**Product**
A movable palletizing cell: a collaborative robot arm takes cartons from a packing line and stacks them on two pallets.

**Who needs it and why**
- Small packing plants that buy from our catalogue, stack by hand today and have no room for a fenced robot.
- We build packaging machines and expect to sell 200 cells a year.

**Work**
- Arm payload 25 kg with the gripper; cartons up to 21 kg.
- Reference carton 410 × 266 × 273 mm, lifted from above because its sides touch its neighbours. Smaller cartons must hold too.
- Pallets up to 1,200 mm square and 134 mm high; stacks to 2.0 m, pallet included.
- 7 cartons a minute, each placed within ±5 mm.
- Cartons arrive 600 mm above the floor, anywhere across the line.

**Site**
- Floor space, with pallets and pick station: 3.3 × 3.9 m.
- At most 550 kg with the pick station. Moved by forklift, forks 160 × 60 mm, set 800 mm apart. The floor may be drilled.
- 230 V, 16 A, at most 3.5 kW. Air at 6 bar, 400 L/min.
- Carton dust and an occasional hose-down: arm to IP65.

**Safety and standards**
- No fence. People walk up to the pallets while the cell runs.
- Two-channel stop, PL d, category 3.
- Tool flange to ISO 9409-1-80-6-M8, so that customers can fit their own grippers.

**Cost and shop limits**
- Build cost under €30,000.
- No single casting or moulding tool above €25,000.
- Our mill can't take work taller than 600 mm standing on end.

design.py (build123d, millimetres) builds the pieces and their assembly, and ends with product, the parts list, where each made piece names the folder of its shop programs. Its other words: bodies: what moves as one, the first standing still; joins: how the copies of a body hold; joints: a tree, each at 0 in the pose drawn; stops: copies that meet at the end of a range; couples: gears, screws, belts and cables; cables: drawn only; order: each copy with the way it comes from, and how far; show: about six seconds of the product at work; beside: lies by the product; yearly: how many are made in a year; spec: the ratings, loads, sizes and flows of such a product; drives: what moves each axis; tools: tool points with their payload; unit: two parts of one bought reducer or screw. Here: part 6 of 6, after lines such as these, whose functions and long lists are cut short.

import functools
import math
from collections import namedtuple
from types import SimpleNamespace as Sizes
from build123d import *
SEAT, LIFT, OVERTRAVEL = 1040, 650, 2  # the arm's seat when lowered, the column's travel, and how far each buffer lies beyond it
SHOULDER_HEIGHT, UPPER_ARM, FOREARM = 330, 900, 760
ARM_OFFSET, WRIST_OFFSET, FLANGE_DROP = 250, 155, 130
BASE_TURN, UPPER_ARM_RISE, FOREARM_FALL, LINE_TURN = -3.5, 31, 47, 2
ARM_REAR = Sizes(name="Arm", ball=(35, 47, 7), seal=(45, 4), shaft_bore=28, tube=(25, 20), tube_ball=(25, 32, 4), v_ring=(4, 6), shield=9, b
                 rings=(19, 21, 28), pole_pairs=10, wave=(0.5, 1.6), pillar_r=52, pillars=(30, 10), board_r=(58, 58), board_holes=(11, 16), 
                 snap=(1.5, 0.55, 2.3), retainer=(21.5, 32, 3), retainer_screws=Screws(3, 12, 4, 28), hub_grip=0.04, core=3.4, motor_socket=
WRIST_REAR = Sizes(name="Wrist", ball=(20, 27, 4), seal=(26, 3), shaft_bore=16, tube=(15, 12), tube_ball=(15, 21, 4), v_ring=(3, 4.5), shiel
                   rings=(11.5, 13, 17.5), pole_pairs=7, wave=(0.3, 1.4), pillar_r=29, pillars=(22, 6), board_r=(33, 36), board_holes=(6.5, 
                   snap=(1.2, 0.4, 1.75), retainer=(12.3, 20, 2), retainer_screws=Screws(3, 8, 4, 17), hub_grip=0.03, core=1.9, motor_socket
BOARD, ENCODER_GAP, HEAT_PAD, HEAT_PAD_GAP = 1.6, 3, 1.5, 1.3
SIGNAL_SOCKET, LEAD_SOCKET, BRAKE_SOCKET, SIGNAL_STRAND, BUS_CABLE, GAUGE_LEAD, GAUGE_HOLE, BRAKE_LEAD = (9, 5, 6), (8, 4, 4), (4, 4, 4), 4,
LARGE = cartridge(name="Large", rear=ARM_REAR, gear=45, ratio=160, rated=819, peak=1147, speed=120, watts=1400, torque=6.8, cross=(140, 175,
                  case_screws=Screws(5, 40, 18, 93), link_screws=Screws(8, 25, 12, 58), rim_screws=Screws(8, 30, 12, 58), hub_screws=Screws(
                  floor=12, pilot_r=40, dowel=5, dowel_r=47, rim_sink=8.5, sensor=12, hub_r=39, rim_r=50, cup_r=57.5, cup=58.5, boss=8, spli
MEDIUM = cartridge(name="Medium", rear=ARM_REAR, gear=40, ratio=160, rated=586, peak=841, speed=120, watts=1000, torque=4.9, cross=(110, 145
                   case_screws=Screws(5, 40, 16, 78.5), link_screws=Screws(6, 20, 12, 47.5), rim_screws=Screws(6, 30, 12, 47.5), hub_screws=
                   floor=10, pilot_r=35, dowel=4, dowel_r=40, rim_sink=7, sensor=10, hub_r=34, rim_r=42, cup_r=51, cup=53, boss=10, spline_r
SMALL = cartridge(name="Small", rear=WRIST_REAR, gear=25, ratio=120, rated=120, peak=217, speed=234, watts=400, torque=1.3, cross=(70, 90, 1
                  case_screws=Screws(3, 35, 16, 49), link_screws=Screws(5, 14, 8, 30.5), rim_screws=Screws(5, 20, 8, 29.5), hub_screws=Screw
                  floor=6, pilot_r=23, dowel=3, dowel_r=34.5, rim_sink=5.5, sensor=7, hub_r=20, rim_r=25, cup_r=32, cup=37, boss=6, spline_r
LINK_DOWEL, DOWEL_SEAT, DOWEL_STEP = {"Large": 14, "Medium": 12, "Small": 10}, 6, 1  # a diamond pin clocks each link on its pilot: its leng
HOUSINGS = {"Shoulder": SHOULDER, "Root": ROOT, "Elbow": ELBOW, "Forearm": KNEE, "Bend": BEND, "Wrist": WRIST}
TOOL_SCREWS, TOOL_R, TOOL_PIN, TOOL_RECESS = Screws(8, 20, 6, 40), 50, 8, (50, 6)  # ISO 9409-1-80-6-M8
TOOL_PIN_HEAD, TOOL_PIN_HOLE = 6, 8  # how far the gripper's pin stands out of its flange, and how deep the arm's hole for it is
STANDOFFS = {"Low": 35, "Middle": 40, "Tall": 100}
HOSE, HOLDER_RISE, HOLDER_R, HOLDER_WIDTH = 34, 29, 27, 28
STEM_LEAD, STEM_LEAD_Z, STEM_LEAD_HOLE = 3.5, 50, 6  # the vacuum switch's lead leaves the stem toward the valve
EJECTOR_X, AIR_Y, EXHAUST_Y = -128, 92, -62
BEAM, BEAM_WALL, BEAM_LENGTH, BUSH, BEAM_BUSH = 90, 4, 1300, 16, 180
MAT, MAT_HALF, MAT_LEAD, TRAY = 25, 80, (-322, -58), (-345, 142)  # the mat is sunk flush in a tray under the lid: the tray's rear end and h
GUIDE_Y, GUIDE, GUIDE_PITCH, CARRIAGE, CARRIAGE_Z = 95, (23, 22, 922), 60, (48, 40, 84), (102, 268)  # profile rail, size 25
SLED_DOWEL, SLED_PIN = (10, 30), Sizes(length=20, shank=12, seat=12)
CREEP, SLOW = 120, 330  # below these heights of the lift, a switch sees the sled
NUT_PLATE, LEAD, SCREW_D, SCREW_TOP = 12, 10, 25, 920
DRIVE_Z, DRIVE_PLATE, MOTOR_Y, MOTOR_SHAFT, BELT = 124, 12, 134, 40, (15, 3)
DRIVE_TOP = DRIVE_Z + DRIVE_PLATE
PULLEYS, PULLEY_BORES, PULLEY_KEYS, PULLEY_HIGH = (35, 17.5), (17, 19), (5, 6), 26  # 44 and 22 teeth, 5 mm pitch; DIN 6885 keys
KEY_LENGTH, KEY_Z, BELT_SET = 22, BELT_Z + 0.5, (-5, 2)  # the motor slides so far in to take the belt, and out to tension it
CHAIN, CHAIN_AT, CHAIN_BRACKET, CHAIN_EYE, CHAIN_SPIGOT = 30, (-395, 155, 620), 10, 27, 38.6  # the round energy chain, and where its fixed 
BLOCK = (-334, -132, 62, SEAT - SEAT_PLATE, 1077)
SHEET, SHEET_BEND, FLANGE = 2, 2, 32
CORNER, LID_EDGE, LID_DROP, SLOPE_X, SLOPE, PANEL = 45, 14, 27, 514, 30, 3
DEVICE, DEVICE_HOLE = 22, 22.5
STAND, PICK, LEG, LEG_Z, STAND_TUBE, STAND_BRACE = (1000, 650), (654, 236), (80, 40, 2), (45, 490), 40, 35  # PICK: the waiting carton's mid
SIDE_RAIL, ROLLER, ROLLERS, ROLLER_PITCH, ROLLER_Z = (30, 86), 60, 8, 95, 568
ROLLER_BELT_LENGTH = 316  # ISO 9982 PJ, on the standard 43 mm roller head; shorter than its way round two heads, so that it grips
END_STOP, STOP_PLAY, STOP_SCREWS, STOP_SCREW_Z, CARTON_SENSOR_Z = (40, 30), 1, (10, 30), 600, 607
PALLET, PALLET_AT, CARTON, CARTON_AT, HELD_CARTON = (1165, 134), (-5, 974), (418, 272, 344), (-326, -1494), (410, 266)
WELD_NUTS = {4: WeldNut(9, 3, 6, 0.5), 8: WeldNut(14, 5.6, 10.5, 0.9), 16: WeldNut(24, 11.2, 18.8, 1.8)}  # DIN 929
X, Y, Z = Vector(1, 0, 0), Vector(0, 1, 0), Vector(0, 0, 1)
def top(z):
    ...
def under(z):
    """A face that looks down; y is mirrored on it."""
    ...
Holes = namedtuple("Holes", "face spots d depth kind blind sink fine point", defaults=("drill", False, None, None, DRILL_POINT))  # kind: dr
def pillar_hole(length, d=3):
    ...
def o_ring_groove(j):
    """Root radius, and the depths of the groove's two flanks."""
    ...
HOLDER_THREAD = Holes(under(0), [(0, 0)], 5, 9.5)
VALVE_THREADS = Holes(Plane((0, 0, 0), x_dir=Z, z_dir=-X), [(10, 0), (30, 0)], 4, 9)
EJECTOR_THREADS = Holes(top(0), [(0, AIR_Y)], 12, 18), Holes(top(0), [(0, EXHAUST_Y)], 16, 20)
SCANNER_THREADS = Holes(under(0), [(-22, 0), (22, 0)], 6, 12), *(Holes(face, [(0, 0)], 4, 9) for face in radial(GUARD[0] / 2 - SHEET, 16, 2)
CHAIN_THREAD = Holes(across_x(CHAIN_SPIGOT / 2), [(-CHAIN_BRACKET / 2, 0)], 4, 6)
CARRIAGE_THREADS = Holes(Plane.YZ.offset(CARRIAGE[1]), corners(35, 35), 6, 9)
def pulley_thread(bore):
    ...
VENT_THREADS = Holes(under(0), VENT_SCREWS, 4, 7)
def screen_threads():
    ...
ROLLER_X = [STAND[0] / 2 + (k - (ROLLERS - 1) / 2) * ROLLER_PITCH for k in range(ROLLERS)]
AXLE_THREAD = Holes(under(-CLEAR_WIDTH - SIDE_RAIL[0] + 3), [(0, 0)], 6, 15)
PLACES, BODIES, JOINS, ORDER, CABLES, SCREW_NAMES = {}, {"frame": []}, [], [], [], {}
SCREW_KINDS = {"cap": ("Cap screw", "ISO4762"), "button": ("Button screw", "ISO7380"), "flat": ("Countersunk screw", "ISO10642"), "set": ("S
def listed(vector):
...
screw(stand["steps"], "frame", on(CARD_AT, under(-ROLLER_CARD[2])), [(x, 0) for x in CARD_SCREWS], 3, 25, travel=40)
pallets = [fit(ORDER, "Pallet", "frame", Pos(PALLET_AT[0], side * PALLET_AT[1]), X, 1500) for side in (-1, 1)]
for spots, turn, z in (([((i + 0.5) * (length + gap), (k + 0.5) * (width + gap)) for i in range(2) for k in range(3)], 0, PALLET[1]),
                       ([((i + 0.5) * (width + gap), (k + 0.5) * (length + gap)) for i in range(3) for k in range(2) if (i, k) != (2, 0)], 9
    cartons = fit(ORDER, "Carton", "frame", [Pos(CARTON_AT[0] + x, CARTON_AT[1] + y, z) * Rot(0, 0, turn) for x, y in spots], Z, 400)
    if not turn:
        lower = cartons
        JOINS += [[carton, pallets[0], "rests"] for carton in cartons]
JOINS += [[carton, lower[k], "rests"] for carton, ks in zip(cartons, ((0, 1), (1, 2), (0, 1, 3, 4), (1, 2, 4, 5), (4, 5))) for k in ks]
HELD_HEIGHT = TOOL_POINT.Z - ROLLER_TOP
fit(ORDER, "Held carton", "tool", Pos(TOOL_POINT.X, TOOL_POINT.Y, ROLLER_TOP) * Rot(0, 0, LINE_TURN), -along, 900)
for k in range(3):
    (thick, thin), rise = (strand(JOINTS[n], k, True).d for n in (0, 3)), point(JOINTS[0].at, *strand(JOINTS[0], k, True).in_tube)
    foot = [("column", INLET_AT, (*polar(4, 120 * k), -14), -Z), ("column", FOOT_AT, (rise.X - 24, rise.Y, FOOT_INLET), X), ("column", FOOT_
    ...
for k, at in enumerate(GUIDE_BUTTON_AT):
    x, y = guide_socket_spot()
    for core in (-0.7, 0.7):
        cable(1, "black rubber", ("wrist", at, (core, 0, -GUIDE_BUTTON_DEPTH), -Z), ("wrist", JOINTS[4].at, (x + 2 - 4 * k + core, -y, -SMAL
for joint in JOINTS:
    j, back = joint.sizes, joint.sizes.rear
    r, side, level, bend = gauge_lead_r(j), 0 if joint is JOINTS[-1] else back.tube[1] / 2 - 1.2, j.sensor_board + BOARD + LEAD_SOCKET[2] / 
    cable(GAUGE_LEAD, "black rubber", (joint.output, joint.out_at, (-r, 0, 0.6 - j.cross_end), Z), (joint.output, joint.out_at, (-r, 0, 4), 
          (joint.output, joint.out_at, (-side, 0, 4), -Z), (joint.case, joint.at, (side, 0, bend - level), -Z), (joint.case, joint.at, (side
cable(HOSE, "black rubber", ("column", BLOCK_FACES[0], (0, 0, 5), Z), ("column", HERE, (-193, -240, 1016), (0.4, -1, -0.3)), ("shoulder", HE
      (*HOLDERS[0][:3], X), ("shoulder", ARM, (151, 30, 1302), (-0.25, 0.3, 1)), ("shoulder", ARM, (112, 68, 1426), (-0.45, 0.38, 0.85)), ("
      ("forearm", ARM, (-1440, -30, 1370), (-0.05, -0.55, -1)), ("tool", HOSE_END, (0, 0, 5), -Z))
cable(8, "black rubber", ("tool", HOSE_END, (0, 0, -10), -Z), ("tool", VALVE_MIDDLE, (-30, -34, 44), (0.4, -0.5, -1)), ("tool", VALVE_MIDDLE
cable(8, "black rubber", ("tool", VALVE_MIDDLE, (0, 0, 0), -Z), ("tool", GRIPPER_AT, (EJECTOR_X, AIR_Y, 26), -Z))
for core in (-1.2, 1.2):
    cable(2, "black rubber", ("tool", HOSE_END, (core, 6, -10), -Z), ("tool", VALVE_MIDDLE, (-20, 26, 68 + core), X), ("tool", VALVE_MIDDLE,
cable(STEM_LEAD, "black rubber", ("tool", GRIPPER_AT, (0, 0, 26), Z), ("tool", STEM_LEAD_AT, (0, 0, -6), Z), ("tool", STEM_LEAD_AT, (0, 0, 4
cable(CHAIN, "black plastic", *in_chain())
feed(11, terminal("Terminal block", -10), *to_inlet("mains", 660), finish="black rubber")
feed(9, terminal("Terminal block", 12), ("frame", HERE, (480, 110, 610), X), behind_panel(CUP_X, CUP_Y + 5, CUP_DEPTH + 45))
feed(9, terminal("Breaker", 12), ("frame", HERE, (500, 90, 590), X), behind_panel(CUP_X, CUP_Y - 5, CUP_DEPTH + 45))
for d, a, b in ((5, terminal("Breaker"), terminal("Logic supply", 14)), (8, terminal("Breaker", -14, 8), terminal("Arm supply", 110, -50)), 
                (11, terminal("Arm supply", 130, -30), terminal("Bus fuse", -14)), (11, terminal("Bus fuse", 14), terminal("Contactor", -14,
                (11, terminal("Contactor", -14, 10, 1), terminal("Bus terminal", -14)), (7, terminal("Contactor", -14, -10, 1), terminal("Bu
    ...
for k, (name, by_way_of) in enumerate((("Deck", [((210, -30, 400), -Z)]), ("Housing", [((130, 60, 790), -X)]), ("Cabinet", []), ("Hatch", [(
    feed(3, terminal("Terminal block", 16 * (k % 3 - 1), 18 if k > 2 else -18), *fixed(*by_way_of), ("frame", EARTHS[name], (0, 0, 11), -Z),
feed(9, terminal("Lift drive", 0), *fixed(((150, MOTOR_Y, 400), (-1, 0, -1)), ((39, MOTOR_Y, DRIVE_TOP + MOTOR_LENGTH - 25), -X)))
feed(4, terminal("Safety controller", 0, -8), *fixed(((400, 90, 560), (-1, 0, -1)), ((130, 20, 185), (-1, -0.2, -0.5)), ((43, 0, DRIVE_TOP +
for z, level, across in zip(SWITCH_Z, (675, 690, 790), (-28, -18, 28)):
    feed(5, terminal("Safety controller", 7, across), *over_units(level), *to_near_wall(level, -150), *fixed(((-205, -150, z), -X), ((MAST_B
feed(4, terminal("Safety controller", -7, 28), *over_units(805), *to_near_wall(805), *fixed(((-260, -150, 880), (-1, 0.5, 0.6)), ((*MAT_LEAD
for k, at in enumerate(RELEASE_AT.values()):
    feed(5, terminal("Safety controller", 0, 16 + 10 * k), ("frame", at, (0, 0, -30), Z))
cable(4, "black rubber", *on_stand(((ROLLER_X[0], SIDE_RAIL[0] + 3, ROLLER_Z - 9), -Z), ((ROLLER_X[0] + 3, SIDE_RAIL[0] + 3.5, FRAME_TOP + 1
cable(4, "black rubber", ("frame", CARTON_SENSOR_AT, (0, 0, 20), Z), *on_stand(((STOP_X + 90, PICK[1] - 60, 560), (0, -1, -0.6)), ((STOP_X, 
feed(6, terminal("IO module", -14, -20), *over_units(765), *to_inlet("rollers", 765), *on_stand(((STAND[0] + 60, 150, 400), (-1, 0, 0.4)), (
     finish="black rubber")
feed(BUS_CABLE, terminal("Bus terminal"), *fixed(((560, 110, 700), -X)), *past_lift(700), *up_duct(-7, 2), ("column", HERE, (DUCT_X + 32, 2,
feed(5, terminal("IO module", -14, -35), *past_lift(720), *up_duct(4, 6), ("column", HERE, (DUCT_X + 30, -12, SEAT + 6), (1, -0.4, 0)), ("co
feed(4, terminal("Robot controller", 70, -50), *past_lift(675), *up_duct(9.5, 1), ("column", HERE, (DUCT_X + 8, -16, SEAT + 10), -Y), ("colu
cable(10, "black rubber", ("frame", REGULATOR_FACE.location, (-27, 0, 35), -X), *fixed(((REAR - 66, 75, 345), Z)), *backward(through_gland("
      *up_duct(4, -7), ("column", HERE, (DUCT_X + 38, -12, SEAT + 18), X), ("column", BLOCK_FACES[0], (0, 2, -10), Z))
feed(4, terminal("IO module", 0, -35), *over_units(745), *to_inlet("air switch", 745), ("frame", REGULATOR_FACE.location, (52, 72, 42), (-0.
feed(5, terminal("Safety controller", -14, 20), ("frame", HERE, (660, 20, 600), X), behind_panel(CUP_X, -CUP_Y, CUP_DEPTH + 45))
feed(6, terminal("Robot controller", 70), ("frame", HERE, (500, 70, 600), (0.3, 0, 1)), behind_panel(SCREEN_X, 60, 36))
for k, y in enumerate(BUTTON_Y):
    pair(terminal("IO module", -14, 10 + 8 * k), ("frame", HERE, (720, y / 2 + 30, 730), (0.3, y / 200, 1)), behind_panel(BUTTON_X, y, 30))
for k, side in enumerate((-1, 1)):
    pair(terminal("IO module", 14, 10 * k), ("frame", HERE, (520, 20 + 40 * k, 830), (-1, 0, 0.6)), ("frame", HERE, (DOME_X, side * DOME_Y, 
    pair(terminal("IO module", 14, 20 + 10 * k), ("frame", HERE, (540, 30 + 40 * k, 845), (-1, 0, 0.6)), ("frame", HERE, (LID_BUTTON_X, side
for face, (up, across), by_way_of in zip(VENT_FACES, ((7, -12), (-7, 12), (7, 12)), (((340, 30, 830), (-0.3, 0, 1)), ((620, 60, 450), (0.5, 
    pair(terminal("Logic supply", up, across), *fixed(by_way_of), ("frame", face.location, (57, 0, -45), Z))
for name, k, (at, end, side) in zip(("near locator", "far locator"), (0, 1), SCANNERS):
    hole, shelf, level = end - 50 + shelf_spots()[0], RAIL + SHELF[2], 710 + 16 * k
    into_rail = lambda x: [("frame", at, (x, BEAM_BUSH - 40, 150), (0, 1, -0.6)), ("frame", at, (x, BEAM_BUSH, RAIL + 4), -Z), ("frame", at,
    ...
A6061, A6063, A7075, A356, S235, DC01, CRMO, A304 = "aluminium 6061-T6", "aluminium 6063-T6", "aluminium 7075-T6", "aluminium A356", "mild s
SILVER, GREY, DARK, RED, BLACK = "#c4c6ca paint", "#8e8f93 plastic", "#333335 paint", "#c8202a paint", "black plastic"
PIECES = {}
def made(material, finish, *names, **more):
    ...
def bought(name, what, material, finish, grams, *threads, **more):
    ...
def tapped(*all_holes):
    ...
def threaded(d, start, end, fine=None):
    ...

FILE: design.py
# Grams: crossed bearing's inner and outer ring, flexspline, circular spline, wave generator, stator, rotor.
for j, grams in ((LARGE, (1250, 500, 450, 1150, 700, 1500, 480)), (MEDIUM, (740, 375, 340, 900, 650, 1250, 380)), (SMALL, (200, 90, 100, 250, 160, 290, 75))):
    n, (_, outside, width) = j.name, j.cross
    made(A7075, "aluminium", f"{n} output flange", f"{n} gear case")
    made(A6061, "aluminium", f"{n} clamp ring", f"{n} motor case", f"{n} end shield", f"{n} cable tube")
    made(CRMO, "blackened steel", f"{n} torque sensor", f"{n} rotor shaft")
    for part, mass in zip(("inner", "outer"), grams):
        bought(f"{n} crossed bearing {part}", f"crossed roller bearing {2 * j.rim_r} x {outside} x {width}, inner ring with {j.rim_screws.count} mounting holes", "bearing steel 100Cr6", "steel", mass)
    for part, mass in zip(("flexspline", "circular spline", "wave generator"), grams[2:]):
        bought(f"{n} {part}", f"strain wave gear set, size {j.gear}, {j.ratio}:1", CRMO, "steel", mass)
    for part, mass, finish in (("stator", grams[5], "copper"), ("rotor", grams[6], "steel")):
        bought(f"{n} {part}", f"frameless servo motor {2 * j.stator_r} x {j.stator}, 48 V {j.watts} W, {j.torque} N m, {2 * j.rear.pole_pairs} poles", "electrical steel M270-35A", finish, mass)
    bought(f"{n} gauge ring", f"strain gauge foil, two bridges, {2 * j.rim_r} mm", "PET", "#b8741c plastic", 2)
    bought(f"{n} lip seal", f"lip seal {2 * j.lip_r:g} x {2 * j.seal_r:g} x {j.cross_top - 2 - j.clamp_top}", "rubber NBR", "black rubber", round(j.lip_r / 4))
    bought(f"{n} O-ring", f"O-ring {2 * o_ring_groove(j)[0]:g} x {j.cord}", "rubber NBR", "black rubber", 2)
    bought(f"{n} link dowel", f"diamond locating pin, head {j.dowel}, shank {j.dowel + DOWEL_STEP}, {LINK_DOWEL[n]} long, hardened", "bearing steel 100Cr6", "steel", round(j.dowel ** 2 * LINK_DOWEL[n] / 150, 1))
for back, grams in ((ARM_REAR, (30, 500, 60)), (WRIST_REAR, (6, 95, 12))):
    n = back.name
    made("FR4", "green plastic", f"{n} sensor board", f"{n} drive board")
    made(CRMO, "blackened steel", f"{n} encoder hub")
    made(S235, "zinc steel", f"{n} retainer")
    bought(f"{n} snap ring", f"snap ring for a {back.ball[0]} mm shaft, {back.snap[0]} thick", "spring steel", "blackened steel", round(back.ball[0] ** 2 / 420, 1), flexible=True)
    made(A6063, "aluminium", f"{n} heat bridge")
    for part in ("inner", "outer"):
        bought(f"{n} ball bearing {part}", "deep groove ball bearing {} x {} x {}".format(*back.ball), "bearing steel 100Cr6", "steel", grams[0] / 2)
        bought(f"{n} tube bearing {part}", "deep groove ball bearing {} x {} x {}".format(*back.tube_ball), "bearing steel 100Cr6", "steel", round(back.tube_ball[0] / 7, 1))
    bought(f"{n} wave washer", f"wave spring washer for a {back.ball[1]} mm bearing, {back.wave[0]} thick", "spring steel C75S", "blackened steel", round(back.wave[0] * back.ball[1] ** 2 / 840, 1), flexible=True)
    bought(f"{n} heat pad", f"thermal gap pad {HEAT_PAD} mm, 5 W/m K", "rubber silicone", "grey rubber", round(back.amps / 10))
    for part, mass in zip(("brake", "brake disc"), grams[1:]):
        bought(f"{n} {part}", f"spring-applied brake 48 V, {back.brake_torque} N m", "steel C45", "blackened steel", mass)
    bought(f"{n} shaft seal", f"shaft seal {back.ball[0]} x {back.seal[0]} x {back.seal[1]}", "rubber NBR", "black rubber", 3)
    bought(f"{n} V-ring", f"V-ring, axial lip seal for a {back.tube[0]} mm shaft", "rubber NBR", "black rubber", round(back.tube[0] ** 2 / 400, 1))
    bought(f"{n} lead bush", f"rubber sleeve {back.lead} x {back.lead + 2}", "rubber EPDM", "black rubber", round(back.lead * back.shield / 180, 1))
    bought(f"{n} motor encoder", f"magnetic code ring {2 * back.rings[2]:g} mm, NdFeB on a steel back, {back.pole_pairs} pole pairs on the outer half of its face", "stainless steel 430", "blackened steel", round(back.rings[2] ** 2 / 20))
    bought(f"{n} output encoder", f"magnetic code ring {2 * back.rings[0]:g} mm, NdFeB on a steel back, two poles on its face", "stainless steel 430", "blackened steel", round(back.rings[0] / 2))
    bought(f"{n} bus socket", f"keyed socket with plug, two poles, 48 V {back.socket_amps} A", "PBT-GF30 V0", BLACK, back.socket_amps // 15)
    bought(f"{n} motor socket", f"keyed socket with angled plug, three poles, 48 V {back.amps} A", "PBT-GF30 V0", BLACK, back.amps // 10)
    bought(f"{n} board link", f"half of a keyed board-to-board connector, eight poles, {back.pillars[1]} mm stack", "PBT-GF30 V0", BLACK, 0.3)
    for part, length in zip(("long", "short"), back.pillars):
        bought(f"{n} {part} pillar", f"hexagon spacer M3 x {length}", "brass C360", "brass", round(length / 5), tapped(pillar_hole(length)), threaded(3, 0, -5))

made(A356, SILVER, *(f"{name} housing" for name in HOUSINGS), "Foot", "Gripper body")
made("PC-ABS", GREY, *(f"{name} cover" for name in HOUSINGS if name != "Wrist"))
made("PC-ABS", SILVER, "Wrist cap")
made("rubber NBR", "black rubber", *(f"{name} gasket" for name in HOUSINGS), "Gripper gasket")
made(A6061, SILVER, "Upper tube", "Forearm tube")
made(A6061, RED, "Red ring")
made(A6061, "aluminium", "Collar", "Tool ring", "Tool flange", "Stem flange", "Stem", "Stem foot", "Port plate", "Seat plate", "Nut plate", "Drive plate", "Mast cap", "Cable duct", "Duct flange", "End stop")
made("acetal (POM)", BLACK, "Duct guide")
made(A6063, "aluminium", "Column", "Side rail", "Far rail")
made(A304, "chrome", "Shoulder band", "Root band", "Elbow band", "Forearm band", "Bend band", "Valve bracket", *(f"{name} standoff" for name in STANDOFFS))
made("foam", "#2c2d30 plastic", "Foam pad")
made(S235, DARK, "Deck", "Fork tube", "Side bar", "Cross bar", "Rear beam", "Floor tab", "Mast", "Mast foot", "Lift bed", "Pit wall", "Chain bracket", "Floor angle")
made(S235, "zinc steel", "Drive post", "Near guide", "Far guide")
made(S235, "blackened steel", "Sled")
made(S235, "#d9dadc paint", "Locator rail", "Rail end", "Scanner shelf", "Pallet stop")
made(DC01, "#b4b5b8 paint", "Guard cheek", "Guard front", "Guard cap")
made(DC01, DARK, "Housing shell", "Housing side", "Hatch", "Housing lid", "Mat tray", "Outlet block", "Panel")
made(DC01, SILVER, "Cabinet shell", "Cabinet lid", "Door")
made("galvanised steel DX51D", "zinc steel", "Back plate")
made("ABS V0", "#1d1d1f plastic", "Switch cup")
made(S235, "#cfd0d2 paint", "Top tube", "Leg", "Leg plate", "Long brace", "Cross brace")

PIECES.update({name: {"bought": f"{SCREW_KINDS[kind][1]} M{d}x{length}"} for name, (d, length, kind) in SCREW_NAMES.items()})
PIECES.update({"Nut M4": {"bought": "ISO4032 M4"}, "Nut M5": {"bought": "ISO4032 M5"}, "Washer M5": {"bought": "ISO7089 M5"}, "Foot dowel": {"bought": "ISO2338 8x20"},
               "Sled dowel": {"bought": "ISO2338 {}x{}".format(*SLED_DOWEL)}, "Clinch nut M4": {"bought": "CLINCH M4"}})
bought("Tool pin", f"diamond locating pin, head {TOOL_PIN}, shank {TOOL_PIN + DOWEL_STEP}, {DOWEL_SEAT + TOOL_PIN_HEAD} long, hardened", "bearing steel 100Cr6", "steel", 4.6)
bought("Sled diamond pin", f"diamond locating pin, head {SLED_DOWEL[0]}, shank {SLED_PIN.shank}, {SLED_PIN.length} long, hardened", "bearing steel 100Cr6", "steel", 14)
for d, nut in WELD_NUTS.items():
    bought(f"Weld nut M{d}", f"hexagon weld nut M{d}", S235, DARK, round(d ** 3 / 150 + 1), tapped(Holes(top(nut.high), [(0, 0)], d, nut.high + nut.pilot)))
bought("Earth tab", "weld-on earth tab 6.3 x 0.8", S235, "zinc steel", 1)
for name, what in (("Signal socket", "keyed socket with plug, five poles, 48 V 3 A"), ("End socket", "keyed socket with a 120 ohm terminating plug, five poles"), ("Lead socket", "keyed socket with plug, up to six poles, 48 V 1 A"),
                   ("Brake socket", "keyed socket with angled plug, two poles, 48 V 1 A")):
    bought(name, what, "PBT-GF30 V0", BLACK, 0.5)
for name, size in (("Gauge seal", f"{GAUGE_LEAD} x {GAUGE_HOLE}"), ("Stem sleeve", f"{STEM_LEAD} x {STEM_LEAD_HOLE}"), ("Mat sleeve", "4 x 8")):
    bought(name, f"rubber sleeve {size}", "rubber NBR", "black rubber", 0.2)
bought("Bore plug", f"rubber sealing plug {WRIST_REAR.tube[1]} mm for a {GAUGE_LEAD} mm lead", "rubber NBR", "black rubber", 1.7)
bought("Buffer", "rubber buffer 40 x 20, M8", "rubber NBR", "black rubber", 55, threaded(8, 0, -13))
bought("Lift switch", "inductive safety switch 24 V, two channels", "PBT-GF30", "#d8b820 plastic", 40)
bought("Safety mat", f"pressure-sensitive safety bumper 24 V, {MAT} mm of skinned foam, cut to shape", "foam", "black rubber", 350)
bought("Chain end", f"end fitting with strain relief for a {CHAIN} mm round energy chain", "PA6-GF30", BLACK, 35, tapped(CHAIN_THREAD))
bought("Pallet sensor", "diffuse light sensor M18 x 1, 24 V", "PBT-GF30", BLACK, 25, threaded(18, 0, -18, 1))
bought("Air regulator", "filter regulator 8 bar with gauge, drain and 24 V pressure switch", A6061, "#5b5d61 paint", 550)
bought("Base leveller", "levelling foot M16 x 106", "steel C45", "zinc steel", 420, threaded(16, 30, 106))
bought("Stand leveller", "levelling foot M16 x 80", "PA6-GF30", BLACK, 220, threaded(16, 30, 80))
bought("Scanner", "safety laser scanner 24 V 4 W", "PC", "#77787b plastic", 350, tapped(*SCANNER_THREADS))
bought("Cable bush", f"rubber cable bush {BUSH} mm", "rubber EPDM", "black rubber", 2)
bought("Guide rail", f"profile guide rail, size 25 x {GUIDE[2]}", "bearing steel 100Cr6", "steel", 2800)
bought("Carriage", "ball guide carriage, size 25", "bearing steel 100Cr6", "steel", 520, tapped(CARRIAGE_THREADS))
for name, mass in (("Screw support", 750), ("Support sleeve", 120)):
    bought(name, "flanged support bearing unit, 20 mm", "steel C45", "blackened steel", mass)
for name, mass in (("Screw brake", 520), ("Screw brake disc", 45)):
    bought(name, "spring-applied brake 24 V, 5 N m", "steel C45", "blackened steel", mass)
for name, mass in (("Ball screw", 2900), ("Ball nut", 480)):
    bought(name, f"ball screw {SCREW_D} x {LEAD} with flanged nut", "bearing steel 100Cr6", "steel", mass)
for name, mass in (("Lift motor", 2600), ("Lift rotor", 900)):
    bought(name, "servo motor 230 V 750 W, 2.4 N m, with brake, multi-turn safety encoder and rear shaft end", "electrical steel M270-35A", "black paint", mass)
for name, teeth, bore, key, mass in zip(("Screw", "Motor"), (44, 22), PULLEY_BORES, PULLEY_KEYS, (190, 45)):
    bought(f"{name} pulley", f"timing pulley 5M, {teeth} teeth, bore {bore}", A6061, "aluminium", mass, tapped(pulley_thread(bore)))
    bought(f"{name} key", f"parallel key {key} x {key} x {KEY_LENGTH}", "steel C45", "steel", key)
bought("Belt", "timing belt 435-5MGT-15", "rubber CR", "black rubber", 27)
bought("Foot connector", "keyed panel connector M25 x 1.5, two poles 48 V 60 A and five signals", "brass C360", "chrome", 90, threaded(25, 0, -14, 1.5), threaded(25, 22, 12, 1.5))
bought("Foot plug", "keyed cable plug with coupling nut M25 x 1.5, two poles 48 V 60 A and five signals", "brass C360", "chrome", 120, tapped(Holes(under(12), [(0, 0)], 25, 10, fine=1.5)))
bought("Guide button", "flat push button M12 x 0.75, 24 V", A304, "chrome", 8, threaded(12, 0, -12, 0.75))
bought("Button nut", "lock nut M12 x 0.75", A304, "chrome", 1, tapped(Holes(top(3), [(0, 0)], 12, 3, fine=0.75)))
bought("Valve", "3/2 solenoid valve 24 V 2 W, normally open", A6061, "#4a4b4e paint", 110, tapped(VALVE_THREADS))
bought("Ejector", "multi-stage vacuum ejector, 6 bar", "acetal (POM)", BLACK, 260, tapped(*EJECTOR_THREADS))
bought("Air fitting", "push-in fitting M12 for 8 mm tube", "brass C360", "chrome", 25, threaded(12, 0, -14))
bought("Silencer", "flat exhaust silencer M16", "PP", "#c4c6ca plastic", 60, threaded(16, 0, -14))
bought("Vacuum switch", "vacuum switch M5, 24 V", "PBT-GF30", BLACK, 8, threaded(5, 0, -5))
bought("Hose holder", f"conduit holder for {HOSE} mm hose", "PA6", BLACK, 45, tapped(HOLDER_THREAD))
bought("Block pillar", "hexagon spacer M4 x 35", "brass C360", "zinc steel", 10, tapped(pillar_hole(BLOCK[4] - SHEET - SEAT, 4)), threaded(4, 0, -6))
bought("Panel stud", "clinch stud M4 x 12", "cold-heading steel C10C", DARK, 1, threaded(4, PANEL, 12))
bought("Ring nut", "lock nut M22 x 1.5", "PA6", BLACK, 3, tapped(Holes(top(5), [(0, 0)], DEVICE, 5)))
for name, what, finish, mass, deep in (("Hose end", f"conduit fitting M22 for {HOSE} mm hose", BLACK, 20, 10), ("Gland", "cable gland M22", BLACK, 12, 10), ("Pendant socket", "panel socket M22, 24 V and network", "#77787b plastic", 30, 10),
                                       ("Dome lamp", "signal lamp 24 V 2 W, M22", "white plastic", 45, 14), ("Selector", "selector switch 24 V, M22", BLACK, 35, 30), ("Button", "push button 24 V, M22", "#d0d0d2 plastic", 30, 30),
                                       ("Release switch", "guarded push button 24 V, two channels, M22", "#d8b820 plastic", 40, 30), ("Stop button", "emergency stop switch, two channels, M22", "#e0452a plastic", 70, 45), ("Main switch", "main switch 230 V 25 A, M22", "#e0452a plastic", 130, 45)):
    bought(name, what, "PA6-GF30 V0", finish, mass, threaded(DEVICE, 0, -deep))
bought("Screen", "touch screen 13.3 inch, 24 V 15 W", "glass", "#3c3c3e plastic", 1700, tapped(screen_threads()))
bought("Vent", "filter fan 24 V 6 W", "ABS V0", "#a9aaad plastic", 420, tapped(VENT_THREADS))
for name, what, mass in (("Robot controller", "robot controller 24 V 40 W", 3500), ("Arm supply", "power supply 230 V to 48 V, 2000 W", 1950), ("Bus chopper", "brake chopper 48 V with resistor, 1500 W peak", 450), ("Lift drive", "servo drive 230 V 750 W with safe torque off, safely limited speed and safe direction", 1300),
                         ("Brake resistor", "brake resistor 50 ohm 200 W", 350), ("Release supply", "buffer supply with fused lead-acid battery 24 V 1.3 Ah, outputs 24 V 4 A and 48 V 1 A", 1700)):
    bought(name, what, "aluminium 5052-H32", "#5b5d61 paint", mass)
bought("DIN rail", "mounting rail EN 60715, 35 x 7.5", "galvanised steel DX51D", "zinc steel", 170)
for name, what, mass in (("Terminal block", "terminal block with earth terminal, 230 V 32 A", 120), ("Breaker", "circuit breaker 230 V 16 A, two poles", 240), ("Contactor", "contactor 60 V DC 63 A, coil 24 V", 420),
                         ("Bus fuse", "fuse holder 80 V DC, with fuses of 50 A and 3 A", 150), ("Bus terminal", "terminal block 48 V 60 A with five signal terminals", 60),
                         ("Logic supply", "power supply 230 V to 24 V, 240 W", 650), ("Safety controller", "safety controller 24 V, two channels, with speed monitor and delayed relay outputs", 400), ("IO module", "module with 32 inputs and 32 outputs, 24 V", 350)):
    bought(name, what, "PA6 V0", "#b9bcc0 plastic", mass)
for name, what, grams in (("Roller", f"conveyor roller {ROLLER} mm with a head for two ribbed belts", (1150, 380)), ("Motor roller", f"motor roller {ROLLER} mm, 24 V 35 W, 0.6 m/s, with a head for two ribbed belts", (2100, 380))):
    bought(name, what, "steel DC01", "#4a4b4e paint", grams[0])
    bought(f"{name} axle", what, S235, "zinc steel", grams[1], *[tapped(AXLE_THREAD)] * (name != "Roller"))
bought("Roller belt", f"elastic ribbed belt PJ {ROLLER_BELT_LENGTH}, two ribs", "rubber EPDM", "black rubber", 4)
bought("Roller card", "drive card for a motor roller, 24 V 3 A, with a sensor input", "PA6 V0", "#b9bcc0 plastic", 60)
bought("Carton sensor", "diffuse light sensor M12 x 1, 24 V, set to 5 mm", "PBT-GF30", BLACK, 20, threaded(12, 0, 4 - END_STOP[0], 1))
bought("Pallet", "plastic pallet", "HDPE", "#343436 plastic", 14000, prop=True)
for name in ("Carton", "Held carton"):
    bought(name, "filled carton", "card", "#b9935f paint", 12000, prop=True)


def hinge(name, on_body, moves, at, axis, *limits):
    return {"name": name, "type": "hinge", "on": on_body, "moves": moves, "at": listed(at), "axis": listed(axis), **({"range": list(limits)} if limits else {})}


def reaching(x, y, z, turn, lift):
    """The joints' values that put the level foam at a point."""
    out, up = math.sqrt(x * x + y * y - WRIST_OFFSET ** 2), z + WRIST_POINT.Z - TOOL_POINT.Z - AXIS_2.Z - lift
    bend = math.acos((out * out + up * up - UPPER_ARM ** 2 - FOREARM ** 2) / (2 * UPPER_ARM * FOREARM))
    rise = math.atan2(up, out) + math.atan2(FOREARM * math.sin(bend), UPPER_ARM + FOREARM * math.cos(bend))
    base_angle, shoulder_angle, elbow_angle = math.degrees(math.atan2(y, x) - math.atan2(-WRIST_OFFSET, -out)) - BASE_TURN, math.degrees(rise) - UPPER_ARM_RISE, ELBOW_BENT - math.degrees(bend)
    values = lift, base_angle, shoulder_angle, elbow_angle, -shoulder_angle - elbow_angle, turn - LINE_TURN - base_angle
    return {name: round(v, 2) for name, v in zip(("lift", "base", "shoulder", "elbow", "wrist", "tool"), values)}


ELBOW_BENT, ELBOW_RANGE, LEVEL = UPPER_ARM_RISE + FOREARM_FALL, 165, way(ARM, Y)
# The ranges are the arm's own; with the outside hose on, the controller keeps axes 1 and 5 within half a turn each way
AXES = {"base": ("column", "shoulder", AXIS_2, Z, -360, 360), "shoulder": ("shoulder", "upper arm", AXIS_2, LEVEL, -360, 360), "elbow": ("upper arm", "forearm", point(ARM, *AXIS_3), LEVEL, ELBOW_BENT - ELBOW_RANGE, ELBOW_BENT + ELBOW_RANGE),
        "wrist": ("forearm", "wrist", WRIST_POINT, LEVEL, -360, 360), "tool": ("wrist", "tool", WRIST_POINT, Z, -360, 360)}
FREE_SLOT = (CARTON_AT[0] + 2.5 * (CARTON[1] + 3), CARTON_AT[1] + 0.5 * (CARTON[0] + 3))
SET_DOWN = PALLET[1] + CARTON[2] + HELD_HEIGHT + 2

product = {
    "name": "Collaborative palletizing cell",
    "yearly": 200,
    "pieces": PIECES,

    "bodies": BODIES,
    "joins": JOINS,
    "joints": [{"name": "lift", "type": "slide", "on": "frame", "moves": "column", "at": [0, 0, SEAT], "axis": [0, 0, 1], "range": [-OVERTRAVEL, LIFT + OVERTRAVEL]},
               *(hinge(name, *axis) for name, axis in AXES.items()),
               *(hinge(f"{joint.name} rotor", joint.case, f"{joint.name} rotor", joint.at.position, AXES[joint.name][3]) for joint in JOINTS),
               hinge("lift screw", "frame", "lift screw", (0, 0, DRIVE_TOP), Z), hinge("lift motor", "frame", "lift motor", (0, MOTOR_Y, DRIVE_TOP), Z),
               *(hinge(f"roller {k + 1}", "frame", f"roller {k + 1}", point(STAND_FRAME, x, STAND[1] / 2, ROLLER_Z), way(STAND_FRAME, Y)) for k, x in enumerate(ROLLER_X))],
    "stops": [{"joint": "lift", "at": -OVERTRAVEL, "between": ["Sled-1", "Buffer-1"]}, {"joint": "lift", "at": LIFT + OVERTRAVEL, "between": ["Sled-1", "Buffer-3"]}],
    "couples": [*COUPLES, {"follows": "lift screw", "drive": "lift", "ratio": -360 / LEAD, "between": ball_screw, "unit": True},
                {"follows": "lift motor", "drive": "lift screw", "between": PULLEY_NAMES[::-1], "belt": "Belt-1"},
                *({"follows": f"roller {k + 2}", "drive": f"roller {k + 1}", "between": [SHELLS[k + 1], SHELLS[k]], "belt": belt} for k, belt in enumerate(ROLLER_BELTS))],
    "drives": [{"joint": "lift", "by": servo, "rated": 2700, "peak": 8000, "speed": 250, "brake": True}, *DRIVES, {"joint": "roller 1", "by": [AXLES[0], SHELLS[0]], "rated": 1.5, "peak": 3.5, "speed": 1150}],
    "tools": [{"on": "Foam pad-1", "at": listed(TOOL_POINT), "payload_kg": 21}],
    "beside": pallets,
    "cables": CABLES,
    "order": ORDER,
    "show": [{"move": {"lift": 40}, "seconds": 0.3},
             {"move": reaching(TOOL_POINT.X, TOOL_POINT.Y, 1400, LINE_TURN, SLOW), "seconds": 1.3},
             {"move": reaching(*FREE_SLOT, 1400, 90, SLOW), "seconds": 1.4},
             {"move": reaching(*FREE_SLOT, 1110, 90, SLOW), "seconds": 0.5},
             {"move": reaching(*FREE_SLOT, 930, 90, SLOW), "seconds": 0.3},
             {"move": reaching(*FREE_SLOT, SET_DOWN, 90, SLOW), "seconds": 0.5},
             {"move": reaching(*FREE_SLOT, 930, 90, SLOW), "seconds": 0.3},
             {"move": reaching(*FREE_SLOT, 1110, 90, SLOW), "seconds": 0.2},
             {"move": reaching(*FREE_SLOT, 1400, 90, SLOW), "seconds": 0.4},
             {"move": {**reaching(TOOL_POINT.X, TOOL_POINT.Y, 1400, LINE_TURN, SLOW), "roller 1": 1080}, "seconds": 1.2},
             {"move": reaching(TOOL_POINT.X, TOOL_POINT.Y, TOOL_POINT.Z + 30, LINE_TURN, SLOW), "seconds": 0.7}],
    "spec": {"grams": 430000 + 35000, "volts": 230, "watts": 3500,  # the cell with its lift, and an estimate for the roller stand
             "flows": [{"of": "air", "bar": 6, "bore": 5, "in": listed(point(GRIPPER_AT, EJECTOR_X, AIR_Y, 24)), "out": listed(point(GRIPPER_AT, EJECTOR_X + 58, EXHAUST_Y, 8))}]},
}
